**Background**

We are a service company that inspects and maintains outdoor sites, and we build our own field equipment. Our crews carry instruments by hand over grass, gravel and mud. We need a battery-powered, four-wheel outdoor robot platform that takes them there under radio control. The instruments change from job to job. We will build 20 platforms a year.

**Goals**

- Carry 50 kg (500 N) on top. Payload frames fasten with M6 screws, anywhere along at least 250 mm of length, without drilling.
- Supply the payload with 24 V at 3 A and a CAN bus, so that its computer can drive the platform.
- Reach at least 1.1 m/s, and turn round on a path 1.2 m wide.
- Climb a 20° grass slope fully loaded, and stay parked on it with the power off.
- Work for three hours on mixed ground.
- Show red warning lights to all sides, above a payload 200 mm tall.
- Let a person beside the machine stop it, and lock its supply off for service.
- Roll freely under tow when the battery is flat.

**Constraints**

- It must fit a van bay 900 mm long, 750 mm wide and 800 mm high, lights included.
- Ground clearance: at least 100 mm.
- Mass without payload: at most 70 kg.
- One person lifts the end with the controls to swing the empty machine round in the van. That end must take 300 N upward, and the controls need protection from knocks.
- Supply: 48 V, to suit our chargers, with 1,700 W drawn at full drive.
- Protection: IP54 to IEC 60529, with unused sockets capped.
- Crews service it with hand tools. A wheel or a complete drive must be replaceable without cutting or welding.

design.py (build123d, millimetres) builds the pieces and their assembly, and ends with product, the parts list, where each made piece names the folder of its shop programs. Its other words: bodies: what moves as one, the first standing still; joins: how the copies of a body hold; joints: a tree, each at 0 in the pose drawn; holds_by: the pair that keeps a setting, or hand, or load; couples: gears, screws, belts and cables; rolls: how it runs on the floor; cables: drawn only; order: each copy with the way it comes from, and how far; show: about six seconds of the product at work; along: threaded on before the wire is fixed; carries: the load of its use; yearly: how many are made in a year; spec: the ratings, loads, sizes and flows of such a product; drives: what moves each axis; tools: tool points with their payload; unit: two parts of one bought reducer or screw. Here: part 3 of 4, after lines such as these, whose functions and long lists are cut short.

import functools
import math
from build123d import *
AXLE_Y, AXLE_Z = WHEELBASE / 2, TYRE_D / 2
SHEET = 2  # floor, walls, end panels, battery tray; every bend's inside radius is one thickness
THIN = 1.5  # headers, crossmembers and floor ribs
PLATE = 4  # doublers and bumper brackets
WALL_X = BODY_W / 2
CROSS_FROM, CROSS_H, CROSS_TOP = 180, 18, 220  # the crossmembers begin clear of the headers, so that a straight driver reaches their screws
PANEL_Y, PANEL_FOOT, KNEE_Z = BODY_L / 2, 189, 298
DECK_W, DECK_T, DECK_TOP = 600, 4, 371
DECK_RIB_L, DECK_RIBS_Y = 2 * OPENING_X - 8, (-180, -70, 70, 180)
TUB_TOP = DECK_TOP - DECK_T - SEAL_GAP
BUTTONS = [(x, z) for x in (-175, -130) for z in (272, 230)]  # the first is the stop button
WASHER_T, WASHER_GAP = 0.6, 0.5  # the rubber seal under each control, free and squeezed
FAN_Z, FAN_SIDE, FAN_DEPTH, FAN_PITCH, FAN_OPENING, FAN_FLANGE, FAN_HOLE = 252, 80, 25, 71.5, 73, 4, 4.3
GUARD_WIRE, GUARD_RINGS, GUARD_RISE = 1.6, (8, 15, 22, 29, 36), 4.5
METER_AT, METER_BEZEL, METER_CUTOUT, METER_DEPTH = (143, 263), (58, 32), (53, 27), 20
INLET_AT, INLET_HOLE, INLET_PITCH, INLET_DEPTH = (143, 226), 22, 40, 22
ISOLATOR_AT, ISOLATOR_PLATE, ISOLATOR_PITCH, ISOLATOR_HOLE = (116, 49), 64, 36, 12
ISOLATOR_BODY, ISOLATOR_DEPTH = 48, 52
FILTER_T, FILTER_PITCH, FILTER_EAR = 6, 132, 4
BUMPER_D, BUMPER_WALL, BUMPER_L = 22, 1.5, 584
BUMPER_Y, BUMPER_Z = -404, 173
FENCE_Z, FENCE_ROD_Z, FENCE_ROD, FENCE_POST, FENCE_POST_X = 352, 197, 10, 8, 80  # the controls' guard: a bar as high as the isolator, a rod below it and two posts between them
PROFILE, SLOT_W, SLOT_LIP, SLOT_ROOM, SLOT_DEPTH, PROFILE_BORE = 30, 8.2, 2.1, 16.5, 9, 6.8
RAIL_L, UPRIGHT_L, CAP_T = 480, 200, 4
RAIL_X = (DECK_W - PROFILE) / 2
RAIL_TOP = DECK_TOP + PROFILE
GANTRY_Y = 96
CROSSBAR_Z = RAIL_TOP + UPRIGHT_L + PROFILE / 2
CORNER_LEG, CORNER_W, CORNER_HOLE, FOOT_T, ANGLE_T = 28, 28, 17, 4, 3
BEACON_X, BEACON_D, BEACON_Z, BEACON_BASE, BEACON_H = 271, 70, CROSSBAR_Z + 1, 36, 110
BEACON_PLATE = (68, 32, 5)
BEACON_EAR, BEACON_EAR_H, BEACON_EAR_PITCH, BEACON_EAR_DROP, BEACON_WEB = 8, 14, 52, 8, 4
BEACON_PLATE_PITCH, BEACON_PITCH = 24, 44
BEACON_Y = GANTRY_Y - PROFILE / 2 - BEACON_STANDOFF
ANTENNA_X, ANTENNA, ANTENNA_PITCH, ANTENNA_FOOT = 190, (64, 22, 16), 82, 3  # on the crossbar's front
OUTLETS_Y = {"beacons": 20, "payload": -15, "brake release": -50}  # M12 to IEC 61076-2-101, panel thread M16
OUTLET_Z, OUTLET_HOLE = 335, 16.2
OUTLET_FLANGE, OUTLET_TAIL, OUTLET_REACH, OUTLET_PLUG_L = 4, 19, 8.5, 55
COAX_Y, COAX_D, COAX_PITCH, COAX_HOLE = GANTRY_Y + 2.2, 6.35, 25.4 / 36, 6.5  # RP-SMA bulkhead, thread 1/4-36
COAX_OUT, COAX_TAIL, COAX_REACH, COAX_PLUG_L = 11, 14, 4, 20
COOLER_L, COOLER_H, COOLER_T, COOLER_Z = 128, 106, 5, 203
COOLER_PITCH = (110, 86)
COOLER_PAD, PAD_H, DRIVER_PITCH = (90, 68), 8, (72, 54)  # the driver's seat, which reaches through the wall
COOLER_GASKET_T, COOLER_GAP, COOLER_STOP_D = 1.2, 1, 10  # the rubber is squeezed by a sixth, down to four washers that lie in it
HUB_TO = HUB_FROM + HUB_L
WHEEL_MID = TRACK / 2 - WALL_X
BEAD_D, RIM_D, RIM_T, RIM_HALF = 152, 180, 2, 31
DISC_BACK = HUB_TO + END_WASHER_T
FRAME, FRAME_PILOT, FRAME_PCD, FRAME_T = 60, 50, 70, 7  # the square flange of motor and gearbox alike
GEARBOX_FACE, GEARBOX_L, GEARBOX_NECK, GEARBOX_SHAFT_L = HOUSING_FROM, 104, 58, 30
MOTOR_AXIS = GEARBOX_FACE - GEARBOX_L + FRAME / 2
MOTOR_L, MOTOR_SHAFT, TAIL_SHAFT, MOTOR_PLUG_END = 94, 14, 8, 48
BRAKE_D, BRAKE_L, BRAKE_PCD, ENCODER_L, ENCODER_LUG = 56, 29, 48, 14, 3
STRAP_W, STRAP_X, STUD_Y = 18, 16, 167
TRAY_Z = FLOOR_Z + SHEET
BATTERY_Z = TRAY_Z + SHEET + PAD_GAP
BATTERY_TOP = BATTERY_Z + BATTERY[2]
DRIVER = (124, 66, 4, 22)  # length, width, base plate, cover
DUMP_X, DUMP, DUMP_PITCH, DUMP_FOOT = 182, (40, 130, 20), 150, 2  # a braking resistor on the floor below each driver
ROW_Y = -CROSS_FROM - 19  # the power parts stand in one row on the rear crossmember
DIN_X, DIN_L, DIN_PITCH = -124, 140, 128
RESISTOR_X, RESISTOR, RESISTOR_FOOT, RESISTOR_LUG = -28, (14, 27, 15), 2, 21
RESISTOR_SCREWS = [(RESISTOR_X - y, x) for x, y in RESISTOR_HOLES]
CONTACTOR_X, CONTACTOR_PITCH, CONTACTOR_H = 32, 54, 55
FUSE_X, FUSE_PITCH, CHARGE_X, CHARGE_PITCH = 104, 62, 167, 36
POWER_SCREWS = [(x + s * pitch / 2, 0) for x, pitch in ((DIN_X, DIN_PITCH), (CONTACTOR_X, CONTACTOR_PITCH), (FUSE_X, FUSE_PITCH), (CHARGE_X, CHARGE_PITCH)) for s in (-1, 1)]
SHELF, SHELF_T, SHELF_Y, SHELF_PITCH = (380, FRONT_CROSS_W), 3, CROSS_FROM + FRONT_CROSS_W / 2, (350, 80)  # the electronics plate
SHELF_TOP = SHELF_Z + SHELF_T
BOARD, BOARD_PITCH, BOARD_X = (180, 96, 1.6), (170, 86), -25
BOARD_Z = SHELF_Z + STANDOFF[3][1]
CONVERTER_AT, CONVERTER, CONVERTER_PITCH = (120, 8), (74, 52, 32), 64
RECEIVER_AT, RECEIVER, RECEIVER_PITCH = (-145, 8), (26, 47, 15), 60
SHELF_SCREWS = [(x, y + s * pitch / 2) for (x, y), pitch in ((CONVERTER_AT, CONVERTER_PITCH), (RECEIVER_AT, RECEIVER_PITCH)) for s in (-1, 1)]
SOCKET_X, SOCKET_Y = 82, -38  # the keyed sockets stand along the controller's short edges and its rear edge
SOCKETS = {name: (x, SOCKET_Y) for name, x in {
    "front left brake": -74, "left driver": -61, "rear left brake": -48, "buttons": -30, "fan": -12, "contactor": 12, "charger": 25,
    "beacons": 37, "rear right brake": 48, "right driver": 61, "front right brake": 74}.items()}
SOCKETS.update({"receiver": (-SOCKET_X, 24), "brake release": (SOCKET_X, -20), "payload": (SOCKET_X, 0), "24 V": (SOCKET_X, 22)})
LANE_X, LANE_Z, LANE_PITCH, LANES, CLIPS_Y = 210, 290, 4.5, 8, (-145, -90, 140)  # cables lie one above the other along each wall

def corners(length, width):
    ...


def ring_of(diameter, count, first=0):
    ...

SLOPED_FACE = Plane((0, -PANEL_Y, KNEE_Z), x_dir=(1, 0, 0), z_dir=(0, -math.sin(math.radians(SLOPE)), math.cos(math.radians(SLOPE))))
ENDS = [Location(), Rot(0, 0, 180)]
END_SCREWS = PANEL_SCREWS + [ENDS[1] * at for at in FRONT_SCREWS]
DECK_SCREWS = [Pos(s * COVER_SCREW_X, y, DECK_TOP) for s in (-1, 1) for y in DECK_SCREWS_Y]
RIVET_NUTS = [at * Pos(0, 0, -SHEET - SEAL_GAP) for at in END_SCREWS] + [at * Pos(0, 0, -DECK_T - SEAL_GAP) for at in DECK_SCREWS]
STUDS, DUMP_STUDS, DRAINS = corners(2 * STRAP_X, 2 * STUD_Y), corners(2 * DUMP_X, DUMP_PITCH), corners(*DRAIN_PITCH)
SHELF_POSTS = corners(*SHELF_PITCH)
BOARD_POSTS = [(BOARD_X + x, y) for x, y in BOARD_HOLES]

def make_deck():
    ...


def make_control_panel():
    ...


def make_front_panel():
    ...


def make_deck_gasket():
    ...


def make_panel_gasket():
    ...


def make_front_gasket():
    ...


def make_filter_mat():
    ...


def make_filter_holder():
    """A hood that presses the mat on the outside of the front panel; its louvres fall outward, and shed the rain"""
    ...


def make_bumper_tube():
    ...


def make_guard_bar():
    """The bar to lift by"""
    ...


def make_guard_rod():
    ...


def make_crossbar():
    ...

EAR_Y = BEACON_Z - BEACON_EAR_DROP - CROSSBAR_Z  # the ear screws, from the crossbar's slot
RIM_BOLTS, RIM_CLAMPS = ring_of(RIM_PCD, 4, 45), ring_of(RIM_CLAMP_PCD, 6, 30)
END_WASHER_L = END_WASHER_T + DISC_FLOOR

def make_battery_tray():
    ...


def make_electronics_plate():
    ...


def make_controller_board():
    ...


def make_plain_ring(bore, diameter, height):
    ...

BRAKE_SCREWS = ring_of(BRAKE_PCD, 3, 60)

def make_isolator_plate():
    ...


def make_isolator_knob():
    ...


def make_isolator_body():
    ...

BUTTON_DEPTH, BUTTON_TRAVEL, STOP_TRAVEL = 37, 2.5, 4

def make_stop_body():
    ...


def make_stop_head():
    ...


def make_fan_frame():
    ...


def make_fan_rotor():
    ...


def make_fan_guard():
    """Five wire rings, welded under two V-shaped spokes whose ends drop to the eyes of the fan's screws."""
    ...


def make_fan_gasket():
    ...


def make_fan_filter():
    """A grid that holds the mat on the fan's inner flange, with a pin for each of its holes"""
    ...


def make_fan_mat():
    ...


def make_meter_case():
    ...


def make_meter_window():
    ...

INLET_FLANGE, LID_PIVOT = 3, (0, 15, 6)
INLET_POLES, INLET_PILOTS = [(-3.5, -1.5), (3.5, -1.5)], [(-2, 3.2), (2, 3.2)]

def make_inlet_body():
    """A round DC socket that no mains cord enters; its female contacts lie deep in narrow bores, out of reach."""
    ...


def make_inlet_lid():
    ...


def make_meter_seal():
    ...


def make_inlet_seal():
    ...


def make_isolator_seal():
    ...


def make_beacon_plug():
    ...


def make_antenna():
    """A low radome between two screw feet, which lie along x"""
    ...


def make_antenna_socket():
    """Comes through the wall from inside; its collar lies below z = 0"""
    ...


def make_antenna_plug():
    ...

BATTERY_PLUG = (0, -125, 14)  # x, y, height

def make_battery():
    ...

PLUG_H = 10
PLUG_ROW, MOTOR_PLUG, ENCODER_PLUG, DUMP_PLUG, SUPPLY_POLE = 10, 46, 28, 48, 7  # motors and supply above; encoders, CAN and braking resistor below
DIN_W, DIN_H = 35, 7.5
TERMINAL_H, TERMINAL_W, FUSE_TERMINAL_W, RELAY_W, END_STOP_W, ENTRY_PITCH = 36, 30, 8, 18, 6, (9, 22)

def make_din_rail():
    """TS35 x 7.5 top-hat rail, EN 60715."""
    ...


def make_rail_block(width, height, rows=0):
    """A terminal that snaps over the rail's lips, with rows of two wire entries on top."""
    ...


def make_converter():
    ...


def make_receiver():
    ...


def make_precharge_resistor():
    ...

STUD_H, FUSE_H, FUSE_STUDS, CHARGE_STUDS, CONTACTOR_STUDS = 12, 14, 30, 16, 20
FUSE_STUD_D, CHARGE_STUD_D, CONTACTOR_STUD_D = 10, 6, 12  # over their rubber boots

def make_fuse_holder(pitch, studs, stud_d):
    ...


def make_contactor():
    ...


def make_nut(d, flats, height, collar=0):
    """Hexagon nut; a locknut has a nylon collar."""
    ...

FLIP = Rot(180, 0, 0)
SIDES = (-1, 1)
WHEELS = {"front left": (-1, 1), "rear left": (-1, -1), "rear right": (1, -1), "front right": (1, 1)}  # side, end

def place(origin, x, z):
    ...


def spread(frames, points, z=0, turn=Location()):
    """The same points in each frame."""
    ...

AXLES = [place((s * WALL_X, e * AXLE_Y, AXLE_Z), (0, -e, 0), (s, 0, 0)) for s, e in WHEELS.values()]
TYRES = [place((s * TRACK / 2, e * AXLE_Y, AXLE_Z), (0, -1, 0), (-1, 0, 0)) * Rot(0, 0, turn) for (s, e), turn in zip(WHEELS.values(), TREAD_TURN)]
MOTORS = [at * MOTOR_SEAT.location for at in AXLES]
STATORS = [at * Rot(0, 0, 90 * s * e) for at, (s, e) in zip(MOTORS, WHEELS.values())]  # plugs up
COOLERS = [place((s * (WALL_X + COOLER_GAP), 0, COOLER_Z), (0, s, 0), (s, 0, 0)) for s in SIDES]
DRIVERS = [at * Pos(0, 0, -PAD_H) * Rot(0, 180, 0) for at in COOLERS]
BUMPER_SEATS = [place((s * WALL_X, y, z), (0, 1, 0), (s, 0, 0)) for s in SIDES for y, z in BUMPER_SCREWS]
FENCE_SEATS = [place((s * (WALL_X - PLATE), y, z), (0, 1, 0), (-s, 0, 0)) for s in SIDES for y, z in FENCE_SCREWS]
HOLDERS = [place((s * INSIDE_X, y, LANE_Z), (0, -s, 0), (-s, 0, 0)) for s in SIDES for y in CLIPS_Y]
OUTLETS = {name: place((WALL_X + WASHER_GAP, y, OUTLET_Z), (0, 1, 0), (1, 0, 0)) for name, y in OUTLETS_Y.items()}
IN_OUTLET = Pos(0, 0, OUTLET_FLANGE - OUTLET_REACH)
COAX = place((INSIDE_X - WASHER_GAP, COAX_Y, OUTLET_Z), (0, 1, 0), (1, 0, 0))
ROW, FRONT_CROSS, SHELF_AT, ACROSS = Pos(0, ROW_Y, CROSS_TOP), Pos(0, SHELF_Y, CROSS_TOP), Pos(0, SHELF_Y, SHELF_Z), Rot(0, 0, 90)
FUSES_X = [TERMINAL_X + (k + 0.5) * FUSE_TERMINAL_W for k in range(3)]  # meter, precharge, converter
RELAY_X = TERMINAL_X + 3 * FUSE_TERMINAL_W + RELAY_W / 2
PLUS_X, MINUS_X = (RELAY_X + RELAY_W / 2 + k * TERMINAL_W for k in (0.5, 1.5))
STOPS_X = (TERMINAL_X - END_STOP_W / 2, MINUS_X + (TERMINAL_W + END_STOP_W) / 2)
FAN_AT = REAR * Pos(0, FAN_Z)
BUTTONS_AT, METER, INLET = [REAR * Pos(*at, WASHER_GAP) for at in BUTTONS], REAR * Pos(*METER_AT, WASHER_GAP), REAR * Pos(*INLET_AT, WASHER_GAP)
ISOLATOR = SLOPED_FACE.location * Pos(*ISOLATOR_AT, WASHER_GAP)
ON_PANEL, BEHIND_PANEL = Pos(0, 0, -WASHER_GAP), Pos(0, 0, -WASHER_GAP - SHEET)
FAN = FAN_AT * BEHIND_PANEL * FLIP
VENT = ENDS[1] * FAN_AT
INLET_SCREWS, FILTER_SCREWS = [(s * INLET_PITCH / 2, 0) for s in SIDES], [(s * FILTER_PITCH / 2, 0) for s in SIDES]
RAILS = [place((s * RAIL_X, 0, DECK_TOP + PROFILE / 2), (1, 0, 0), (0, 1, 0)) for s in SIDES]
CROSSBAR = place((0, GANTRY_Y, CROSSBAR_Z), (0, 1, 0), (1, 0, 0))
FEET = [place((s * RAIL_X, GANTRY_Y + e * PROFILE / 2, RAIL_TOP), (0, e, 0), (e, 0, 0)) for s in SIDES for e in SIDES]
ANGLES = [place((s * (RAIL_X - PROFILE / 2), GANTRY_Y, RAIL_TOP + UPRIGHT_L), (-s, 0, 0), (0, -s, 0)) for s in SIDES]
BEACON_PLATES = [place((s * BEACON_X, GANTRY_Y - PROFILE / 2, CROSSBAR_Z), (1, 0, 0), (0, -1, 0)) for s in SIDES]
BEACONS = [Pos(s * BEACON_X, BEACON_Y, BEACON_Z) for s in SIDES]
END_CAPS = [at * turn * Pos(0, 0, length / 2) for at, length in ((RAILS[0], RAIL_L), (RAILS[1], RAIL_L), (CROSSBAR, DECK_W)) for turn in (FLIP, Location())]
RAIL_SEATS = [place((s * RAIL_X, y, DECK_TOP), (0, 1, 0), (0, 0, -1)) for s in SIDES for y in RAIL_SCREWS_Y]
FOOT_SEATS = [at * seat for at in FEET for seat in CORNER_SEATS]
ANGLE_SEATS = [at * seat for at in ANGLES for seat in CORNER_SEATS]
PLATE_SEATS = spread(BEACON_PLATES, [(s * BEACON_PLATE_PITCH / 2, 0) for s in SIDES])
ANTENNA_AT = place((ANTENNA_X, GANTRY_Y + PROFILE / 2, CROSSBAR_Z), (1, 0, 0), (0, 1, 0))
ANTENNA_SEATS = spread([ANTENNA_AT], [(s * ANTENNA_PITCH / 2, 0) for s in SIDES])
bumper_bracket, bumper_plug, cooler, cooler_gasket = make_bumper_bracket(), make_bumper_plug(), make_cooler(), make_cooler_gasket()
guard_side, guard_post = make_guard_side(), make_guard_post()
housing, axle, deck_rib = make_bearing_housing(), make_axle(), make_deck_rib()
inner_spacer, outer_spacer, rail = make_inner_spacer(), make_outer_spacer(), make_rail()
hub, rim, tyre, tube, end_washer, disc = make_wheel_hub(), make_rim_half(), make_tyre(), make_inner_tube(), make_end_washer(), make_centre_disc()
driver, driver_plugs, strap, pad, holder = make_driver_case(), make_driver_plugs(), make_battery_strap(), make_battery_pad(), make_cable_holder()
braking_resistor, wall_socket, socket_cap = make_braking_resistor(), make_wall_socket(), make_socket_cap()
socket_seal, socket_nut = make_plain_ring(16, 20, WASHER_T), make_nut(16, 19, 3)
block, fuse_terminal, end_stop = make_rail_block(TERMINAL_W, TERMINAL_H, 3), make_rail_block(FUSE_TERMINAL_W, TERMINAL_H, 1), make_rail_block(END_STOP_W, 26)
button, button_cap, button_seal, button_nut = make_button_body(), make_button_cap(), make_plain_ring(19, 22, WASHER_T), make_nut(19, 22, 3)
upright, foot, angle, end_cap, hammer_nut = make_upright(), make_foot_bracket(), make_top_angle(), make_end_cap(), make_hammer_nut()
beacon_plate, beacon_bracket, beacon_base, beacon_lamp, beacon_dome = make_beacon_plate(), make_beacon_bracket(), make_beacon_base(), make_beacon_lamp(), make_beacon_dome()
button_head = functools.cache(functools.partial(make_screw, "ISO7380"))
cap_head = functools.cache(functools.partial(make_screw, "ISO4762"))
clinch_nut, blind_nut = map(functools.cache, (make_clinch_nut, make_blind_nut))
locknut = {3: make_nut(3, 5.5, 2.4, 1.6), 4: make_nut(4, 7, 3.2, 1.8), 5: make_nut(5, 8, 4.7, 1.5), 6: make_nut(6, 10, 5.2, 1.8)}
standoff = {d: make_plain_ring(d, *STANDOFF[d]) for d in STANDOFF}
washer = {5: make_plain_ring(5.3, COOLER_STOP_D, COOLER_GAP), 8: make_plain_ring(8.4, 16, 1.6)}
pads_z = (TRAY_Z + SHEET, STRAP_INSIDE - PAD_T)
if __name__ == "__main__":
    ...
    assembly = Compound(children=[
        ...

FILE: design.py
        *[at * cap_head(3, 40) for at in spread(STATORS, BRAKE_SCREWS, MOTOR_L + BRAKE_L + ENCODER_LUG)],  # Brake screw

        *[at * hub for at in AXLES],  # Wheel hub
        *[at * Pos(0, 0, WHEEL_MID) * turn * rim for at in AXLES for turn in (Location(), FLIP)],  # Rim half
        *[at * cap_head(6, 10) for at in spread(AXLES, RIM_BOLTS, WHEEL_MID - RIM_T, FLIP)],  # Rim bolt
        *[at * cap_head(6, 14) for at in spread(AXLES, RIM_CLAMPS, WHEEL_MID - RIM_T, FLIP)],  # Rim clamp bolt
        *[at * locknut[6] for at in spread(AXLES, RIM_CLAMPS, WHEEL_MID + RIM_T)],  # Rim clamp nut
        *[at * tyre for at in TYRES],  # Tyre
        *[at * Pos(0, 0, WHEEL_MID) * FLIP * tube for at in AXLES],  # Inner tube
        *[at * Pos(0, 0, HUB_TO) * end_washer for at in AXLES],  # End washer
        *[at * Pos(0, 0, DISC_BACK) * disc for at in AXLES],  # Centre disc
        *[at * Pos(0, 0, HUB_TO + END_WASHER_L) * washer[8] for at in AXLES],  # Disc washer
        *[at * Pos(0, 0, HUB_TO + END_WASHER_L + 1.6) * button_head(8, 25) for at in AXLES],  # Axle screw

        *[at * cooler for at in COOLERS],  # Cooler
        *[at * Pos(0, 0, -COOLER_GAP) * cooler_gasket for at in COOLERS],  # Cooler gasket
        *[at * washer[5] for at in spread(COOLERS, corners(*COOLER_PITCH), -COOLER_GAP)],  # Cooler washer
        *[at * button_head(5, 12) for at in spread(COOLERS, corners(*COOLER_PITCH), COOLER_T)],  # Cooler screw
        *[at * blind_nut(5) for at in spread(COOLERS, corners(*COOLER_PITCH), -COOLER_GAP - SHEET, FLIP)],  # Cooler nut
        *[at * driver for at in DRIVERS],  # Motor driver
        *[at * Pos(0, 0, DRIVER[2] + DRIVER[3]) * driver_plugs for at in DRIVERS],  # Driver plugs
        *[at * cap_head(3, 10) for at in spread(DRIVERS, corners(*DRIVER_PITCH), DRIVER[2])],  # Driver screw
        *[Pos(s * DUMP_X, 0, TRAY_Z) * braking_resistor for s in SIDES],  # Braking resistor
        *[Pos(x, y, TRAY_Z + DUMP_FOOT) * locknut[5] for x, y in DUMP_STUDS],  # Floor nut

        Pos(0, 0, TRAY_Z) * make_battery_tray(),  # Battery tray-1
        *[Pos(s * STRAP_X, 0, z) * pad for z in pads_z for s in SIDES],  # Battery pad
        Pos(0, 0, BATTERY_Z) * make_battery(),  # Battery-1
        *[Pos(s * STRAP_X, 0, 0) * strap for s in SIDES],  # Battery strap
        *[Pos(x, y, TRAY_Z + 2 * SHEET) * locknut[5] for x, y in STUDS],  # Strap nut

        *[at * clinch_nut(4) for at in spread([ROW], POWER_SCREWS, -THIN, FLIP) + spread([SHELF_AT], SHELF_SCREWS, 0, FLIP)],  # Mounting nut
        *[at * button_head(4, 10) for at in spread([ROW], POWER_SCREWS[:2], 1) + spread([ROW], POWER_SCREWS[2:], 3) + spread([SHELF_AT], SHELF_SCREWS, SHELF_T + 3)],  # Mounting screw
        ROW * Pos(DIN_X, 0) * make_din_rail(),  # Terminal rail-1
        *[ROW * Pos(x, 0, DIN_H) * fuse_terminal for x in FUSES_X],  # Fuse terminal
        ROW * Pos(RELAY_X, 0, DIN_H) * make_rail_block(RELAY_W, TERMINAL_H, 1),  # Precharge relay-1
        ROW * Pos(PLUS_X, 0, DIN_H) * block,  # Plus terminal-1
        ROW * Pos(MINUS_X, 0, DIN_H) * block,  # Minus terminal-1
        *[ROW * Pos(x, 0, DIN_H) * end_stop for x in STOPS_X],  # End stop
        ROW * Pos(RESISTOR_X, 0) * ACROSS * make_precharge_resistor(),  # Precharge resistor-1
        *[at * clinch_nut(3) for at in spread([ROW], RESISTOR_SCREWS, -THIN, FLIP)],  # Resistor nut
        *[at * button_head(3, 6) for at in spread([ROW], RESISTOR_SCREWS, RESISTOR_FOOT)],  # Resistor screw
        ROW * Pos(CONTACTOR_X, 0) * ACROSS * make_contactor(),  # Contactor-1
        ROW * Pos(FUSE_X, 0) * ACROSS * make_fuse_holder(FUSE_PITCH, FUSE_STUDS, FUSE_STUD_D),  # Main fuse-1
        ROW * Pos(CHARGE_X, 0) * ACROSS * make_fuse_holder(CHARGE_PITCH, CHARGE_STUDS, CHARGE_STUD_D),  # Charge fuse-1
        *[at * standoff[4] for at in spread([FRONT_CROSS], SHELF_POSTS, -THIN)],  # Plate standoff
        SHELF_AT * make_electronics_plate(),  # Electronics plate-1
        *[at * button_head(4, 10) for at in spread([SHELF_AT], SHELF_POSTS, SHELF_T)],  # Standoff screw
        *[at * standoff[3] for at in spread([SHELF_AT], BOARD_POSTS)],  # Board standoff
        Pos(BOARD_X, SHELF_Y, BOARD_Z) * make_controller_board(),  # Controller board-1
        *[Pos(x, SHELF_Y + y, BOARD_Z + BOARD[2]) * button_head(3, 6) for x, y in BOARD_POSTS],  # Board screw
        SHELF_AT * Pos(*CONVERTER_AT, SHELF_T) * make_converter(),  # Converter-1
        SHELF_AT * Pos(*RECEIVER_AT, SHELF_T) * make_receiver(),  # Radio receiver-1
        *[at * holder for at in HOLDERS],  # Cable holder
        OUTLETS["beacons"] * wall_socket,  # Beacon socket-1
        OUTLETS["beacons"] * ON_PANEL * socket_seal,  # Socket seal-1
        OUTLETS["beacons"] * BEHIND_PANEL * FLIP * socket_nut,  # Socket nut-1
        OUTLETS["beacons"] * IN_OUTLET * make_beacon_plug(),  # Beacon plug-1
        OUTLETS["payload"] * wall_socket,  # Payload socket-1
        OUTLETS["payload"] * ON_PANEL * socket_seal,  # Payload seal-1
        OUTLETS["payload"] * BEHIND_PANEL * FLIP * socket_nut,  # Payload nut-1
        OUTLETS["brake release"] * wall_socket,  # Release socket-1
        OUTLETS["brake release"] * ON_PANEL * socket_seal,  # Release seal-1
        OUTLETS["brake release"] * BEHIND_PANEL * FLIP * socket_nut,  # Release nut-1
        *[OUTLETS[name] * IN_OUTLET * socket_cap for name in ("payload", "brake release")],  # Socket cap
        COAX * make_antenna_socket(),  # Antenna socket-1
        COAX * Pos(0, 0, WASHER_GAP - WASHER_T) * make_plain_ring(COAX_D, 11, WASHER_T),  # Antenna seal-1
        COAX * Pos(0, 0, WASHER_GAP + SHEET) * make_nut(COAX_D, 9.5, 2),  # Antenna nut-1
        COAX * Pos(0, 0, COAX_OUT - COAX_REACH) * make_antenna_plug(),  # Antenna plug-1

        Pos(0, BUMPER_Y, BUMPER_Z) * make_bumper_tube(),  # Bumper tube-1
        *[Plane.YZ.offset(x).location * bumper_bracket for x in (-WALL_X - PLATE, WALL_X)],  # Bumper bracket
        *[place((s * BUMPER_L / 2, BUMPER_Y, BUMPER_Z), (0, 1, 0), (s, 0, 0)) * bumper_plug for s in SIDES],  # Bumper plug
        *[at * Pos(0, 0, PLATE) * button_head(6, 12) for at in BUMPER_SEATS],  # Bumper screw
        *[at * Pos(0, 0, -SHEET) * FLIP * blind_nut(6) for at in BUMPER_SEATS],  # Bumper nut
        *[Plane.YZ.offset(x).location * guard_side for x in (-WALL_X, WALL_X - PLATE)],  # Guard side
        Pos(0, BUMPER_Y, FENCE_Z) * make_guard_bar(),  # Guard bar-1
        Pos(0, BUMPER_Y, FENCE_ROD_Z) * make_guard_rod(),  # Guard rod-1
        *[Pos(s * FENCE_POST_X, BUMPER_Y, FENCE_ROD_Z) * guard_post for s in SIDES],  # Guard post
        *[at * Pos(0, 0, -2 * PLATE) * FLIP * clinch_nut(6) for at in FENCE_SEATS],  # Guard nut
        *[at * button_head(6, 12) for at in FENCE_SEATS],  # Guard screw

        Location() * make_control_panel(),  # Control panel-1
        ENDS[1] * make_front_panel(),  # Front panel-1
        Location() * make_panel_gasket(),  # Panel gasket-1
        ENDS[1] * make_front_gasket(),  # Front gasket-1
        *[at * button_head(5, 16) for at in END_SCREWS],  # Panel screw
        BUTTONS_AT[0] * make_stop_body(),  # Stop body-1
        BUTTONS_AT[0] * make_stop_head(),  # Stop head-1
        BUTTONS_AT[0] * ON_PANEL * make_plain_ring(22, 44, WASHER_T),  # Stop seal-1
        BUTTONS_AT[0] * BEHIND_PANEL * FLIP * make_nut(22, 26, 3),  # Stop nut-1
        *[at * button for at in BUTTONS_AT[1:]],  # Button body
        *[at * button_cap for at in BUTTONS_AT[1:]],  # Button cap
        *[at * ON_PANEL * button_seal for at in BUTTONS_AT[1:]],  # Button seal
        *[at * BEHIND_PANEL * FLIP * button_nut for at in BUTTONS_AT[1:]],  # Button nut
        FAN * make_fan_frame(),  # Fan frame-1
        FAN * make_fan_rotor(),  # Fan rotor-1
        FAN * Pos(0, 0, FAN_DEPTH) * make_fan_filter(),  # Fan filter-1
        FAN * Pos(0, 0, FAN_DEPTH + 1.5) * make_fan_mat(),  # Fan mat-1
        FAN * ON_PANEL * make_fan_gasket(),  # Fan gasket-1
        FAN_AT * make_fan_guard(),  # Fan guard-1
        *[at * button_head(4, 16) for at in spread([FAN_AT], corners(FAN_PITCH, FAN_PITCH), GUARD_WIRE)],  # Fan screw
        *[at * locknut[4] for at in spread([FAN_AT * BEHIND_PANEL], corners(FAN_PITCH, FAN_PITCH), -FAN_FLANGE, FLIP)],  # Fan nut
        METER * make_meter_case(),  # Meter case-1
        METER * Pos(0, 0, 1) * make_meter_window(),  # Meter window-1
        METER * ON_PANEL * make_meter_seal(),  # Meter seal-1
        INLET * make_inlet_body(),  # Charging inlet-1
        INLET * make_inlet_lid(),  # Inlet lid-1
        INLET * ON_PANEL * make_inlet_seal(),  # Inlet seal-1
        *[at * button_head(3, 12) for at in spread([INLET], INLET_SCREWS, INLET_FLANGE)],  # Inlet screw
        *[at * locknut[3] for at in spread([INLET * BEHIND_PANEL], INLET_SCREWS, 0, FLIP)],  # Inlet nut
        ISOLATOR * make_isolator_plate(),  # Isolator plate-1
        ISOLATOR * make_isolator_knob(),  # Isolator knob-1
        ISOLATOR * ON_PANEL * make_isolator_seal(),  # Isolator seal-1
        ISOLATOR * BEHIND_PANEL * make_isolator_body(),  # Isolator body-1
        *[at * button_head(4, 14) for at in spread([ISOLATOR], corners(ISOLATOR_PITCH, ISOLATOR_PITCH), 2)],  # Isolator screw
        VENT * make_filter_mat(),  # Filter mat-1
        VENT * make_filter_holder(),  # Filter holder-1
        *[at * button_head(4, 10) for at in spread([VENT], FILTER_SCREWS, FILTER_EAR)],  # Filter screw
        *[at * clinch_nut(4) for at in spread([VENT], FILTER_SCREWS, -SHEET, FLIP)],  # Filter nut

        Pos(0, 0, TUB_TOP) * make_deck_gasket(),  # Deck gasket-1
        Pos(0, 0, DECK_TOP - DECK_T) * make_deck(),  # Deck-1
        *[place((0, y - PROFILE / 2, DECK_TOP - DECK_T), (0, 1, 0), (-1, 0, 0)) * deck_rib for y in DECK_RIBS_Y],  # Deck rib
        *[at * button_head(5, 18) for at in DECK_SCREWS],  # Deck screw
        *[at * rail for at in RAILS],  # Rail
        *[Pos(s * RAIL_X, GANTRY_Y, RAIL_TOP + UPRIGHT_L / 2) * upright for s in SIDES],  # Upright
        CROSSBAR * make_crossbar(),  # Crossbar-1
        *[at * end_cap for at in END_CAPS],  # End cap
        *[at * foot for at in FEET],  # Foot bracket
        *[at * angle for at in ANGLES],  # Top angle
        *[at * Pos(0, 0, -SLOT_LIP) * hammer_nut for at in RAIL_SEATS + FOOT_SEATS + ANGLE_SEATS + PLATE_SEATS + ANTENNA_SEATS],  # Hammer nut
        *[at * Pos(0, 0, DECK_T) * button_head(6, 12) for at in RAIL_SEATS],  # Rail screw
        *[at * Pos(0, 0, FOOT_T) * button_head(6, 12) for at in FOOT_SEATS],  # Foot screw
        *[at * Pos(0, 0, ANGLE_T) * button_head(6, 10) for at in ANGLE_SEATS],  # Angle screw
        *[at * beacon_plate for at in BEACON_PLATES],  # Beacon plate

        *[at * Pos(0, 0, BEACON_PLATE[2]) * button_head(6, 12) for at in PLATE_SEATS],  # Plate screw
        *[at * beacon_bracket for at in BEACONS],  # Beacon bracket
        *[at * button_head(4, 12) for at in spread(BEACON_PLATES, [(s * BEACON_EAR_PITCH / 2, EAR_Y) for s in SIDES], BEACON_PLATE[2] + BEACON_EAR)],  # Ear screw
        *[at * beacon_base for at in BEACONS],  # Beacon base
        *[at * beacon_lamp for at in BEACONS],  # Beacon lamp
        *[at * beacon_dome for at in BEACONS],  # Beacon dome
        *[at * button_head(4, 12) for at in spread(BEACONS, [(0, s * BEACON_PITCH / 2) for s in SIDES], -4, FLIP)],  # Beacon screw
        ANTENNA_AT * make_antenna(),  # Antenna-1
        *[at * Pos(0, 0, ANTENNA_FOOT) * button_head(6, 10) for at in ANTENNA_SEATS],  # Antenna screw
    ])


# ======== Wiring

def lead(d, colour, *way):
    """A cable along straight runs between these corners, each rounded to more than three diameters."""
    way, radius = [Vector(*p) for p in way], 3.1 * d
    runs = [(b - a).normalized() for a, b in zip(way, way[1:])]
    through = [(way[0], runs[0])]
    for corner, before, after in zip(way[1:], runs, runs[1:]):
        back = radius * math.tan(math.radians(before.get_angle(after)) / 2)
        through += [(corner - before * back, before), (corner + after * back, after)]
    through.append((way[-1], runs[-1]))
    return {"d": d, "finish": f"{colour} plastic", "through": [["frame", [round(v, 2) for v in at], [round(v, 3) for v in way]] for at, way in through]}


def entry(x, row, rise):
    """Straight up out of a terminal's front (1) or rear (-1) entry."""
    y = ROW_Y + row * ENTRY_PITCH[1] / 2
    return [(x, y, CROSS_TOP + DIN_H + TERMINAL_H - 3), (x, y, rise)]


def behind(x, rise):
    """Out of a rear entry, to the loom behind the row."""
    return [*entry(x, -1, rise), (x, LOOM_Y, rise)]


def socket(name, rise, shift=0):
    """Straight down into one of the controller's sockets."""
    x, y = BOARD_X + SOCKETS[name][0] + shift, SHELF_Y + SOCKETS[name][1]
    return [(x, y, rise), (x, y, BOARD_Z + BOARD[2])]


def level(k):
    return LANE_Z + k * LANE_PITCH


def lane(side, k, y, name, shift=0):
    """Forward through the holders on a wall, and across to the controller."""
    return [(side * LANE_X, y, level(k)), (side * LANE_X, SHELF_Y + SOCKETS[name][1], level(k)), *socket(name, level(k), shift)]


def slack(start, y, x, rise):
    """From the back of the control panel down into a hanging loop, and up again at x: 200 to spare, so that the wired panel lies on the bumper."""
    return [start, (start[0], y, start[2]), (start[0], y, LOOP_Z), (x, y, LOOP_Z), (x, y, rise)]


def in_panel(at, depth, x=0, z=0):
    return at[0] + x, depth - WASHER_GAP - PANEL_Y, at[1] + z


def isolator_loop(pole, rise):
    back = ISOLATOR * BEHIND_PANEL * Pos(12 * pole, 0, -ISOLATOR_DEPTH)
    x, y, z = (back * Pos(0, 0, -20)).position
    return [tuple(back.position), *slack((x, y, z), y, x + 32 * pole, rise)[1:]]


def wheel_leads(name):
    s, e = WHEELS[name]
    x, seat, top = s * (WALL_X + MOTOR_AXIS), AXLE_Y - GEARBOX_NECK, AXLE_Z + FRAME / 2 + 6
    motor, brake, encoder = seat - MOTOR_PLUG_END, seat - MOTOR_L - BRAKE_L / 2, seat - MOTOR_L - BRAKE_L - ENCODER_L / 2
    upper, lower, riser = COOLER_Z + PLUG_ROW, COOLER_Z - PLUG_ROW, x - s * 42
    onward = [(riser, brake, 270), *socket(f"{name} brake", 270)] if e > 0 else [(riser, -brake, LANE_Z), (s * 170, -brake, LANE_Z), *lane(s, 0, 0, f"{name} brake")]
    return [
        lead(6, "orange", (x, e * motor, top), (x, e * (motor - 20), top), (x, e * MOTOR_PLUG, upper), (s * PLUG_X, e * MOTOR_PLUG, upper)),
        lead(4, "grey", (x, e * encoder, AXLE_Z + BRAKE_D / 2), (x, e * encoder, lower + 12), (x + s * 30, e * ENCODER_PLUG, lower), (s * PLUG_X, e * ENCODER_PLUG, lower)),
        lead(3, "black", (x - s * BRAKE_D / 2, e * brake, AXLE_Z), (riser, e * brake, AXLE_Z), *onward)]


def to_driver(side, pole, x, y, z):
    """Across to x, forward, and down to a driver's supply plug."""
    at, plug = pole * SUPPLY_POLE, COOLER_Z + PLUG_ROW
    return [(side * x, y, z), (side * x, at, z), (side * x, at, plug), (side * PLUG_X, at, plug)]


def driver_leads(side, name):
    lower, y = COOLER_Z - PLUG_ROW, -side * DUMP_PLUG
    return [lead(4, "violet", (side * PLUG_X, 0, lower), (side * 162, 0, lower), (side * 162, 0, 278), (side * 162, SHELF_Y + SOCKET_Y, 278), *socket(name, 278)),
            lead(3.5, "white", (side * (DUMP_X - 17), y, TRAY_Z + DUMP[2]), (side * (DUMP_X - 17), y, lower), (side * PLUG_X, y, lower))]


def button_lead(k, x, z):
    y = -294 if z > FAN_Z else -302
    return lead(3, "white", *slack(in_panel((x, z), BUTTON_DEPTH), y, x + 20, level(k)), *lane(-1, k, y, "buttons", 5 * (k - 2.5)))


def converter_lead(colour, x, k, pole):
    z, y, face, low = level(k), SHELF_Y + CONVERTER_AT[1] + 8 * pole, CONVERTER_AT[0] + CONVERTER[0] / 2, SHELF_TOP + 10
    return lead(2.5, colour, *behind(x, z), (LANE_X, LOOM_Y, z), (LANE_X, y, z), (face + 30, y, z), (face + 30, y, low), (face, y, low))


def outlet_lead(name, k, x):
    y = OUTLETS_Y[name]
    return lead(3.5, "black", (OUTLET_BACK, y, OUTLET_Z), (x, y, OUTLET_Z), (x, y + 30, level(k)), (x, 70, level(k)), *lane(1, k, 115, name))


def down_upright(y):
    """In the right upright's outer slot, and out of it round the deck's edge."""
    return [(OUTSIDE_X + 4.5, y, 585), (OUTSIDE_X - 8, y, 555), (OUTSIDE_X - 8, y, RAIL_TOP + 32), (OUTSIDE_X, y, RAIL_TOP + 8)]


LOOM_Y, LOOP_Z, PITCH = ROW_Y - 44, 172, ENTRY_PITCH[0]
PLUG_X = WALL_X + COOLER_GAP - PAD_H - DRIVER[2] - DRIVER[3] - PLUG_H
CONVERTER_OUT, SUPPLY_Y, SIGNAL_Y = CONVERTER_AT[0] - CONVERTER[0] / 2 + 3.5, SHELF_Y + SOCKETS["24 V"][1], SHELF_Y + SOCKETS["receiver"][1]
PACK_Y, PACK_Z = BATTERY_PLUG[1], BATTERY_TOP + BATTERY_PLUG[2]
FUSE_IN, FUSE_OUT, FUSE_TOP = FUSE_X - FUSE_STUDS / 2, FUSE_X + FUSE_STUDS / 2, CROSS_TOP + FUSE_H + STUD_H
CHARGE_IN, CHARGE_OUT = CHARGE_X - CHARGE_STUDS / 2, CHARGE_X + CHARGE_STUDS / 2
LINE_STUD, LOAD_STUD, STUD_TOP = CONTACTOR_X - CONTACTOR_STUDS / 2, CONTACTOR_X + CONTACTOR_STUDS / 2, CROSS_TOP + CONTACTOR_H + STUD_H
LUG_IN, LUG_OUT, LUG_TOP = RESISTOR_X - RESISTOR_LUG, RESISTOR_X + RESISTOR_LUG, CROSS_TOP + RESISTOR[2] / 2 + 1
STUD_FRONT, RECEIVER_TOP, SLOT_Y = ROW_Y + CONTACTOR_STUD_D / 2, SHELF_TOP + RECEIVER[2], GANTRY_Y - PROFILE / 2 + 4.5
OUTSIDE_X, BEACON_LEAD_Y = DECK_W / 2 + 3.5, GANTRY_Y - 1.8
OUTLET_BACK, PLUG_BACK = WALL_X + WASHER_GAP - OUTLET_TAIL, WALL_X + WASHER_GAP + OUTLET_FLANGE - OUTLET_REACH + OUTLET_PLUG_L
COAX_BACK, COAX_END = COAX.position.X - COAX_TAIL, COAX.position.X + COAX_OUT - COAX_REACH + COAX_PLUG_L
ANTENNA_OUT = (ANTENNA_X + ANTENNA[0] / 2, GANTRY_Y + PROFILE / 2 + 10, CROSSBAR_Z)
BEACON_OUT, BEACON_IN = [(BEACON_X + x, BEACON_Y + y, BEACON_Z + 5) for x, y in ring_of(BEACON_D, 3, 30)[1::-1]]
BEACON_LINK = [BEACON_OUT, (BEACON_X - 45, BEACON_Y + 26, BEACON_Z + 3), (BEACON_X - 70, SLOT_Y, CROSSBAR_Z)]

# 48 V (54.6 when full), 40 A at most: pack > 40 A main fuse > isolator > plus terminal > contactor > both drivers; all returns meet at the minus terminal.
#   Every lead that the main fuse alone protects is 6 or 4 mm2; thinner ones begin behind a fuse of their own: meter 1 A, converter 5 A, inlet 10 A.
#   Precharge: T250 mA fuse > 100 ohm > precharge relay > the contactor's load stud. The relay is closed for two seconds at most; a short takes 0.55 A, or 60 J.
#   The inlet charges ahead of the isolator. The charger's plug bridges its two pilot contacts, which opens the stop loop.
# Motors: each takes 10 A rated and 18 A peak from its own 20 A driver channel (orange, 3 x 1.5 mm2 and the thermistor); its encoder (grey) goes to the same driver,
#   which feeds it 5 V. The drivers keep the pack's current under 40 A. Above 57 V each one's chopper puts up to 325 W into its braking resistor (white).
# 24 V, 6 A: isolated converter > controller board: four brakes at 0.4 A, contactor coil 0.2 A, two beacons at 0.1 A, fan 0.1 A, precharge relay 0.02 A;
#   and, through a 3 A fuse and beside the CAN bus, the payload socket, by which a computer on the rails takes power, drives the wheels and reads the encoders.
# 5 V, 0.5 A: converter on the board, for the microcontroller, the CAN bus to the drivers (violet) and the receiver, whose coax runs to the antenna on the crossbar.
# Stop loop: 24 V > latching stop button > watchdog relay > contactor coil, precharge relay's coil, both drivers' enable inputs and all four brakes.
#   Opening it blocks the drivers, cuts both their ways to the pack, and lets the brakes' springs close.
# Towing: 24 V, 1.6 A from outside at the release socket opens all four brakes through diodes alone, with the pack flat or the controller dead; its plug opens the stop loop.
# The leads to the controller end in keyed JST plugs, a type of its own for each job; only the board's sockets are drawn
CABLES = [
    lead(5, "red", (0, PACK_Y - 6, PACK_Z), (0, PACK_Y - 6, 294), (FUSE_IN, -160, 294), (FUSE_IN, ROW_Y, 294), (FUSE_IN, ROW_Y, FUSE_TOP)),
    lead(5, "black", (0, PACK_Y + 6, PACK_Z), (0, PACK_Y + 6, 297), (MINUS_X + PITCH, -150, 297), *entry(MINUS_X + PITCH, 1, 297)[::-1]),
    lead(5, "red", *isolator_loop(1, 268), (FUSE_OUT, ROW_Y, 268), (FUSE_OUT, ROW_Y, FUSE_TOP)),
    lead(5, "red", *isolator_loop(-1, 317), *behind(PLUS_X - PITCH, 317)[::-1]),
    lead(5, "red", *behind(PLUS_X + PITCH, 305), (LINE_STUD, LOOM_Y, 305), (LINE_STUD, ROW_Y, 305), (LINE_STUD, ROW_Y, STUD_TOP)),
    *[lead(4.5, "red", (LOAD_STUD, STUD_FRONT, z), (LOAD_STUD, -170, z), *to_driver(s, -1, 140, -170, z)) for s, z in zip(SIDES, (STUD_TOP - 3, STUD_TOP - 9))],
    *[lead(4.5, "black", *entry(x, 1, z), (x, -158, z), *to_driver(s, 1, 152, -158, z)) for s, x, z in zip(SIDES, (MINUS_X - PITCH, MINUS_X), (277, 305))],
    *[lead(4.5, "red", *entry(PLUS_X + (k - 1) * PITCH, 1, 280 + 8 * k), *entry(x, 1, 280 + 8 * k)[::-1]) for k, x in enumerate(FUSES_X[::-1])],
    lead(2, "red", *behind(FUSES_X[1], 270), (LUG_IN, LOOM_Y, 270), (LUG_IN, ROW_Y, 270), (LUG_IN, ROW_Y, LUG_TOP)),
    lead(2, "red", *entry(RELAY_X, 1, 268), (RELAY_X, -174, 268), (LUG_OUT, -174, 268), (LUG_OUT, ROW_Y, 268), (LUG_OUT, ROW_Y, LUG_TOP)),
    lead(4.5, "red", *behind(RELAY_X, 311), (LOAD_STUD, LOOM_Y, 311), (LOAD_STUD, ROW_Y, 311), (LOAD_STUD, ROW_Y, STUD_TOP)),
    lead(4.5, "red", (FUSE_OUT + FUSE_STUD_D / 2, ROW_Y, FUSE_TOP - 5), (CHARGE_IN - CHARGE_STUD_D / 2, ROW_Y, FUSE_TOP - 5)),
    lead(3, "red", *slack(in_panel(INLET_AT, INLET_DEPTH, *INLET_POLES[1]), -314, CHARGE_OUT, 280), (CHARGE_OUT, ROW_Y, 280), (CHARGE_OUT, ROW_Y, FUSE_TOP)),
    lead(3, "black", *slack(in_panel(INLET_AT, INLET_DEPTH, *INLET_POLES[0]), -313, 60, 274), (60, LOOM_Y, 274), *behind(MINUS_X + PITCH, 274)[::-1]),
    lead(3, "grey", *slack(in_panel(INLET_AT, INLET_DEPTH, 0, INLET_PILOTS[0][1]), -306, 186, level(4)), *lane(1, 4, -306, "charger")),
    lead(2, "red", *slack(in_panel(METER_AT, METER_DEPTH, -22, -4), -322, 85, 282), (85, LOOM_Y, 282), *behind(FUSES_X[0], 282)[::-1]),
    lead(2, "black", *slack(in_panel(METER_AT, METER_DEPTH, -17, -4), -318, 80, 278), (80, LOOM_Y, 278), *behind(MINUS_X, 278)[::-1]),
    converter_lead("red", FUSES_X[2], 2, 1),
    converter_lead("black", MINUS_X - PITCH, 1, -1),
    lead(4, "yellow", (CONVERTER_OUT, SUPPLY_Y, SHELF_TOP + CONVERTER[2]), (CONVERTER_OUT, SUPPLY_Y, 282), *socket("24 V", 282)),
    lead(3, "grey", (RECEIVER_AT[0], SIGNAL_Y, RECEIVER_TOP), (RECEIVER_AT[0], SIGNAL_Y, 267), *socket("receiver", 267)),
    *[cable for name in WHEELS for cable in wheel_leads(name)],
    *[cable for s, name in zip(SIDES, ("left driver", "right driver")) for cable in driver_leads(s, name)],
    *[button_lead(k, *at) for k, at in enumerate(BUTTONS, 1)],
    lead(3, "black", (0.2 - FAN_SIDE / 2, -335, FAN_Z), *slack((-60, -335, FAN_Z), -286, -80, level(5)), *lane(-1, 5, -286, "fan")),
    lead(3, "black", (RELAY_X, ROW_Y + DIN_W / 2 + 5, 245), (RELAY_X, -166, 245), (-180, -166, 245), (-180, -166, level(6)), *lane(-1, 6, -166, "contactor", -2)),
    lead(3, "black", (CONTACTOR_X, ROW_Y - 20, CROSS_TOP + 14), (CONTACTOR_X, -231, CROSS_TOP + 14), (CONTACTOR_X, -231, level(7)), *lane(-1, 7, -231, "contactor", 2)),
    *[outlet_lead(name, k, x) for name, k, x in (("beacons", 3, 186), ("brake release", 5, 172), ("payload", 6, 179))],
    lead(3, "black", *[(-x, y, z) for x, y, z in BEACON_LINK], *BEACON_LINK[::-1]),
    lead(4, "black", BEACON_IN, (OUTSIDE_X + 5, 75, BEACON_IN[2]), (OUTSIDE_X + 4.5, BEACON_LEAD_Y, 605), *down_upright(BEACON_LEAD_Y),
         (OUTSIDE_X, BEACON_LEAD_Y, OUTLET_Z + 10), (OUTSIDE_X, OUTLETS_Y["beacons"], OUTLET_Z), (PLUG_BACK, OUTLETS_Y["beacons"], OUTLET_Z)),
    lead(2.8, "black", ANTENNA_OUT, (OUTSIDE_X + 4.5, *ANTENNA_OUT[1:]), (OUTSIDE_X + 4.5, COAX_Y, 600), *down_upright(COAX_Y), (OUTSIDE_X, COAX_Y, OUTLET_Z), (COAX_END, COAX_Y, OUTLET_Z)),
    lead(2.8, "black", (COAX_BACK, COAX_Y, OUTLET_Z), (190, COAX_Y, OUTLET_Z), (190, 130, level(LANES)), (190, SHELF_Y + SOCKET_Y, level(LANES)), (RECEIVER_AT[0], SHELF_Y + SOCKET_Y, level(LANES)),
         (RECEIVER_AT[0], SHELF_Y, level(LANES)), (RECEIVER_AT[0], SHELF_Y, RECEIVER_TOP)),
]


# ======== Order of assembly ========

def copies(name, *numbers):
    return [f"{name}-{n}" for n in numbers]


def share(name, unit, count):
    """The copies that belong to the unit of that number, where each unit has so many."""
    return copies(name, *range((unit - 1) * count + 1, unit * count + 1))


def along(at, *way):
    """A direction of that place, in the product's axes."""
    return [round(v, 4) for v in (at * Pos(*way)).position - at.position]


def put(names, way, travel):
    return {"put": [names] if isinstance(names, str) else names, "from": list(way), "travel": travel}


def led(names, *path):
    """In by several moves, which are listed from the place outward."""
    return {"put": [names] if isinstance(names, str) else names, "path": [list(move) for move in path]}


def group(name, first, *steps):
    return {"group": name, "steps": [{"put": [first] if isinstance(first, str) else first}, *steps]}


X, Y, Z = Vector(1, 0, 0), Vector(0, 1, 0), Vector(0, 0, 1)


def wall_steps(n, wall, doublers):
    inward = X * -SIDES[n - 1]
    return [group(wall, f"{wall}-1", put(share("Cooler nut", n, 4) + share("Bumper nut", n, 3), inward, 10), put(copies("Axle doubler", *doublers), inward, 20)), put(f"@{wall}", -inward, 60)]


def bearing(k):
    return [f"Bearing outer ring-{k}", f"Bearing inner ring-{k}"]


def drive_steps(n):
    """Axle unit and gearmotor are joined on the bench, go through the wall from inside, and are bolted from outside."""
    at = AXLES[n - 1]
    out, inward, keyed, tail = along(at, 0, 0, 1), along(at, 0, 0, -1), along(at, 0, 1, 0), along(at, 1, 0, 0)
    return [
        group(f"gearmotor {n}", [f"Gearbox case-{n}", f"Gearbox output-{n}", f"Gearbox input-{n}"],
              put([f"Motor stator-{n}", f"Motor rotor-{n}"], tail, 35), put(share("Motor screw", n, 4), tail, 105), put(f"Clamp screw-{n}", along(MOTORS[n - 1], 0, 1, 0), 40), put(f"Brake key-{n}", along(MOTORS[n - 1], 0, 1, 0), 45),
              put([f"Brake body-{n}", f"Brake disc-{n}"], tail, 45), put(f"Encoder magnet-{n}", tail, 15), put(f"Encoder reader-{n}", tail, 15), put(share("Brake screw", n, 3), tail, 45)),
        group(f"drive {n}", f"Bearing housing-{n}", put(bearing(2 * n), inward, 85), put(f"Lip seal-{n}", out, 15), put(f"Axle-{n}", out, 90),
              put([f"Inner spacer-{n}", f"Outer spacer-{n}"], inward, 75), put(bearing(2 * n - 1), inward, 35), put(f"Bore circlip-{n}", inward, 25), put(f"Axle circlip-{n}", inward, 25),
              put(f"Housing O-ring-{n}", out, 100), put(f"Hub key-{n}", keyed, 35), put(f"@gearmotor {n}", inward, 40), put(share("Gearbox screw", n, 4), inward, 120)),
        led(f"@drive {n}", along(at, 0, 0, -68), Z * 7, along(at, 0, 0, -50), along(at, 101, 0, 0), Z * 260),
        put(share("Housing seal ring", n, 4) + share("Housing seal lip", n, 4), out, 10), put(share("Housing bolt", n, 4), out, 25)]


def wheel_steps(n):
    out, inward = along(AXLES[n - 1], 0, 0, 1), along(AXLES[n - 1], 0, 0, -1)
    return [
        group(f"wheel {n}", f"Rim half-{2 * n}", put([f"Tyre-{n}", f"Inner tube-{n}"], out, 90), put(f"Rim half-{2 * n - 1}", out, 60), put(share("Rim clamp bolt", n, 6), inward, 20),
              put(share("Rim clamp nut", n, 6), out, 20), put(f"Wheel hub-{n}", out, 50), put(share("Rim bolt", n, 4), inward, 15)),
        put(f"@wheel {n}", out, 90), put(f"End washer-{n}", out, 15), put(f"Centre disc-{n}", out, 25), put(f"Disc washer-{n}", out, 20), put(f"Axle screw-{n}", out, 40)]


def cooler_steps(n):
    out = X * SIDES[n - 1]
    return [led(f"Braking resistor-{n}", Z * 20, -out * 20, Z * 240), put(share("Floor nut", n, 2), Z, 260),
            put(f"Cooler gasket-{n}", out, 20), put(share("Cooler washer", n, 4), out, 10), put(f"Cooler-{n}", out, 20), put(share("Cooler screw", n, 4), out, 15),
            led([f"Motor driver-{n}", f"Driver plugs-{n}"], -out * 25, Z * 220), led(share("Driver screw", n, 4), -out * 50, Z * 220), led(share("Cable holder", n, 3), -out * 30, Z * 100)]


def screws_along(name, places, travel, first=1):
    return [put(f"{name}-{k}", along(at, 0, 0, 1), travel) for k, at in enumerate(places, first)]


def panel_steps(n, name, gasket):
    outward = Y * SIDES[n - 1]
    return [put(gasket, outward, 30), put(f"@{name}", outward, 110), put(share("Panel screw", 2 * n - 1, 4), outward, 20),
            put(share("Panel screw", 2 * n, 4), along(ENDS[n - 1] * SLOPED_FACE.location, 0, 0, 1), 20)]


NORMAL, ON_ROW, ON_SHELF = SLOPED_FACE.z_dir, share("Mounting nut", 1, len(POWER_SCREWS)), range(len(POWER_SCREWS) + 1, len(POWER_SCREWS + SHELF_SCREWS) + 1)
ORDER = [
    {"put": ["Floor pan-1"]}, put(share("Battery stud", 1, 4) + share("Floor stud", 1, 4), -Z, 20), *wall_steps(1, "Left wall", (1, 2)), put(copies("Floor rib", 1, 2), X, 440),
    group("rear crossmember", "Rear crossmember-1", put(ON_ROW + share("Resistor nut", 1, 2), -Z, 20)), put("@rear crossmember", X, 440),
    group("front crossmember", "Front crossmember-1", put(share("Plate standoff", 1, 4), -Z, 20)), put("@front crossmember", X, 440),
    *wall_steps(2, "Right wall", (3, 4)), put(copies("Header", 1, 2), Z, 30), *screws_along("Rivet nut", RIVET_NUTS, 15),
    *cooler_steps(1), *cooler_steps(2), *[step for n in range(1, 5) for step in drive_steps(n)], put(share("Drain valve", 1, 4), -Z, 10),
    put(["Socket seal-1", "Payload seal-1", "Release seal-1"], X, 10), put(["Beacon socket-1", "Payload socket-1", "Release socket-1"], X, 25),
    led(["Socket nut-1", "Payload nut-1", "Release nut-1"], -X * 36, Z * 60), put(share("Socket cap", 1, 2), X, 15),
    led("Antenna seal-1", -X * 36, Z * 60), led("Antenna socket-1", -X * 36, Z * 60), put("Antenna nut-1", X, 15),
    put("Battery tray-1", Z, 20), put(copies("Battery pad", 1, 2), Z, 30),
    led(["Terminal rail-1", "Precharge resistor-1", "Contactor-1", "Main fuse-1", "Charge fuse-1"], Z * 10, Y * 20, Z * 150),
    put(share("Mounting screw", 1, len(POWER_SCREWS)) + share("Resistor screw", 1, 2), Z, 170),
    led(["Fuse terminal-1", "Fuse terminal-3", "Plus terminal-1", "End stop-2"], Z * 45, Y * 20, Z * 110),
    led(["End stop-1", "Fuse terminal-2", "Precharge relay-1", "Minus terminal-1"], Z * 45, Y * 20, Z * 110),
    group("electronics", "Electronics plate-1", put(share("Board standoff", 1, 6) + copies("Mounting nut", *ON_SHELF), -Z, 15), put(["Controller board-1", "Converter-1", "Radio receiver-1"], Z, 40),
          put(share("Board screw", 1, 6) + copies("Mounting screw", *ON_SHELF), Z, 15)),
    led("@electronics", Z * 10, Y * 170), put(share("Standoff screw", 1, 4), Z, 150),
    group("bumper", "Bumper tube-1", put("Bumper bracket-1", -X, 80), put("Bumper bracket-2", X, 80), put("Bumper plug-1", -X, 15), put("Bumper plug-2", X, 15),
          put(share("Guard nut", 1, 2), -X, 10), put(share("Guard nut", 2, 2), X, 10)),
    put("@bumper", -Y, 80), put(share("Bumper screw", 1, 3), -X, 15), put(share("Bumper screw", 2, 3), X, 15),
    *[step for n in range(1, 5) for step in wheel_steps(n)],
    put("Battery-1", Z, 260), *[step for n in (1, 2) for step in (group(f"strap {n}", f"Battery strap-{n}", put(f"Battery pad-{n + 2}", -Z, 155)), put(f"@strap {n}", Z, 260))],
    put(share("Strap nut", 1, 4), Z, 20),
    group("control panel", "Control panel-1", put(share("Button seal", 1, 3) + ["Stop seal-1", "Meter seal-1", "Inlet seal-1"], -Y, 10), put("Isolator seal-1", NORMAL, 10),
          put(["Stop body-1", "Stop head-1"], -Y, 45), *[put([f"Button body-{n}", f"Button cap-{n}"], -Y, 45) for n in range(1, 4)], put(share("Button nut", 1, 3) + ["Stop nut-1"], Y, 40),
          put("Fan gasket-1", Y, 100), put(["Fan frame-1", "Fan rotor-1"], Y, 100), put("Fan guard-1", -Y, 10), put(share("Fan screw", 1, 4), -Y, 20),
          *[led(f"Fan nut-{n}", Y * 9, X * math.copysign(20, x)) for n, (x, _) in enumerate(corners(1, 1), 1)], put(["Fan filter-1", "Fan mat-1"], Y, 100),
          put(["Meter case-1", "Meter window-1"], -Y, 25), put(["Charging inlet-1", "Inlet lid-1"], -Y, 30), put(share("Inlet screw", 1, 2), -Y, 15), put(share("Inlet nut", 1, 2), Y, 25),
          put("Isolator body-1", -NORMAL, 20), put("Isolator plate-1", NORMAL, 10), put(share("Isolator screw", 1, 4), NORMAL, 30), put("Isolator knob-1", NORMAL, 40)),
    *panel_steps(1, "control panel", "Panel gasket-1"),
    group("guard", "Guard bar-1", put(share("Guard post", 1, 2), -Z, 10), put("Guard rod-1", -Z, 10), put("Guard side-1", -X, 20), put("Guard side-2", X, 20)),
    put("@guard", Z, 70), put(share("Guard screw", 1, 2), X, 15), put(share("Guard screw", 2, 2), -X, 15),
    group("front panel", "Front panel-1", put(share("Filter nut", 1, 2), -Y, 15), put("Filter mat-1", Y, 20), put("Filter holder-1", Y, 20), put(share("Filter screw", 1, 2), Y, 15)),
    *panel_steps(2, "front panel", "Front gasket-1"),
    *[group(f"upright {n}", f"Upright-{n}", put(copies("Hammer nut", 4 * n + 6, 4 * n + 8), -Z, 30), put(f"Hammer nut-{2 * n + 16}", Z, 30)) for n in (1, 2)],
    group("crossbar", "Crossbar-1", put(copies("Hammer nut", 17, 21, 22), -X, 60), put(copies("Hammer nut", 19, 23, 24, 25, 26), X, 170), put("End cap-5", -X, 15), put("End cap-6", X, 15),
          put("Antenna-1", Y, 10), put(share("Antenna screw", 1, 2), Y, 25)),
    *[group(f"beacon {n}", f"Beacon bracket-{n}", put([f"Beacon base-{n}", f"Beacon lamp-{n}", f"Beacon dome-{n}"], Z, 10), put(share("Beacon screw", n, 2), -Z, 20)) for n in (1, 2)],
    group("deck", "Deck-1", put(share("Deck rib", 1, 4), -Z, 10), put(["Rail-1", "Rail-2"], Z, 10), put(copies("Hammer nut", *range(1, 9), 9, 11, 13, 15), Y, 480), put(share("Rail screw", 1, 8), -Z, 15),
          put(copies("End cap", 1, 3), -Y, 15), put(copies("End cap", 2, 4), Y, 15), put("@upright 1", Z, 10), put("@upright 2", Z, 10),
          put(copies("Foot bracket", 1, 3), -Y + Z, 20), put(copies("Foot bracket", 2, 4), Y + Z, 20),
          *screws_along("Foot screw", FOOT_SEATS, 30), put("@crossbar", Z, 10), put("Top angle-1", X - Z, 20), put("Top angle-2", -X - Z, 20), *screws_along("Angle screw", ANGLE_SEATS, 30),
          put(share("Beacon plate", 1, 2), -Y, 10), put(share("Plate screw", 1, 4), -Y, 15), put("@beacon 1", -Y, 20), put("@beacon 2", -Y, 20), put(share("Ear screw", 1, 4), -Y, 80)),
    put("Deck gasket-1", Z, 10), put("@deck", Z, 50), put(share("Deck screw", 1, 8), Z, 20), put(["Beacon plug-1", "Antenna plug-1"], X, 15),
]


# ======== Product ========

def made(name, material, finish, threads=None):
    return {name: {"folder": name.lower().replace(" ", "_"), "material": material, "finish": finish, **({"threads": threads} if threads else {})}}


def standard(size, *names, finish=None):
    return {name: {"bought": size, **({"finish": finish} if finish else {})} for name in names}


def unit(sold_as, *parts):
    """The pieces of one bought unit: (name, material, finish, grams) and, if it has any, threads."""
    return {name: {"bought": sold_as, "material": material, "finish": finish, "grams": grams, **({"threads": more[0]} if more else {})} for name, material, finish, grams, *more in parts}


def tapped(d, points, start, end, at=Location(), pitch=None, male=False):
    pitch = pitch or {3: 0.5, 4: 0.7, 5: 0.8, 6: 1, 8: 1.25}[d]
    return [{"male": male, "d": d, "pitch": pitch, "from": list((at * Pos(x, y, start)).position), "to": list((at * Pos(x, y, end)).position)} for x, y in points]


def m12_socket(coding, body, seal, nut):
    threads = tapped(16, CENTRE, 0, -15, pitch=1.5, male=True) + tapped(12, CENTRE, OUTLET_FLANGE, OUTLET_FLANGE - OUTLET_REACH - 0.5, pitch=1)
    return unit(f"M12 panel socket, {coding}, panel thread M16, with seal and nut, 4 A, IP67",
                (body, "nickel brass", "nickel", 20, threads), (seal, *SEAL, 0.1), (nut, "nickel brass", "nickel", 2.8, tapped(16, CENTRE, 0, 3, pitch=1.5)))


def pairs(first, second, how):
    """Joins between copies, one to one, or many to one."""
    return [[a, b, how] for a, b in zip(first, second if isinstance(second, list) else [second] * len(first))]


def wheel_joins(n):
    wall = "Left wall-1" if n < 3 else "Right wall-1"
    return [
        [f"Axle doubler-{n}", wall, "weld"], [f"Axle doubler-{n}", "Floor rib-1" if n in (2, 3) else "Floor rib-2", "weld"],
        [f"Lip seal-{n}", f"Bearing housing-{n}", "press"], *pairs(share("Bearing inner ring", n, 2), f"Axle-{n}", "press"),
        [f"Bore circlip-{n}", f"Bearing housing-{n}", "snap"], [f"Axle circlip-{n}", f"Axle-{n}", "snap"],
        [f"Gearbox input-{n}", f"Motor rotor-{n}", "clamp"], [f"Encoder magnet-{n}", f"Motor rotor-{n}", "press"]]


def wheel_body(n):
    return [f"{name}-{n}" for name in ("Axle", "Inner spacer", "Axle circlip", "Hub key", "Gearbox output", "Wheel hub", "Tyre", "Inner tube", "End washer", "Centre disc", "Disc washer", "Axle screw")] \
        + [copy for name in ("Bearing inner ring", "Rim half") for copy in share(name, n, 2)] \
        + share("Rim bolt", n, 4) + share("Rim clamp bolt", n, 6) + share("Rim clamp nut", n, 6)


STEEL, ALLOY, BAR, CENTRE = "mild steel S235", "aluminium 5052-H32", "aluminium 6061-T6", [(0, 0)]
BLACK, BLUE, ANODISED, STAINLESS = "#141416 paint", "#2a9df0 paint", "black anodised", "stainless steel"
SEAL = ("rubber EPDM", "black rubber")
WALLS = ["Left wall-1", "Right wall-1"]
GASKET_SEATS = {"Panel gasket-1": ["Header-1", "Floor pan-1"], "Front gasket-1": ["Header-2", "Floor pan-1"], "Deck gasket-1": ["Header-1", "Header-2"]}
NUMBERED = list(enumerate(WHEELS, 1))

product = {
    "name": "Four-wheel outdoor robot platform",
    "yearly": 20,
    "pieces": {
        **made("Floor pan", STEEL, BLACK), **made("Left wall", STEEL, BLACK), **made("Right wall", STEEL, BLACK), **made("Header", STEEL, BLACK),
        **made("Rear crossmember", STEEL, BLACK), **made("Front crossmember", STEEL, BLACK), **made("Axle doubler", STEEL, BLACK),
        **made("Deck", ALLOY, BLACK), **made("Deck rib", "aluminium 6063-T6", BLACK), **made("Control panel", STEEL, BLUE), **made("Front panel", STEEL, BLUE),
        **made("Deck gasket", "foam", "black foam"), **made("Panel gasket", "foam", "black foam"), **made("Front gasket", "foam", "black foam"),
        **made("Cooler gasket", "rubber EPDM", "black rubber"),
        **made("Filter mat", "foam", "dark grey foam"), **made("Filter holder", "PA12", "black plastic"),
        **made("Bumper tube", STEEL, BLUE), **made("Bumper bracket", STEEL, BLUE), **made("Bumper plug", BAR, "aluminium"),
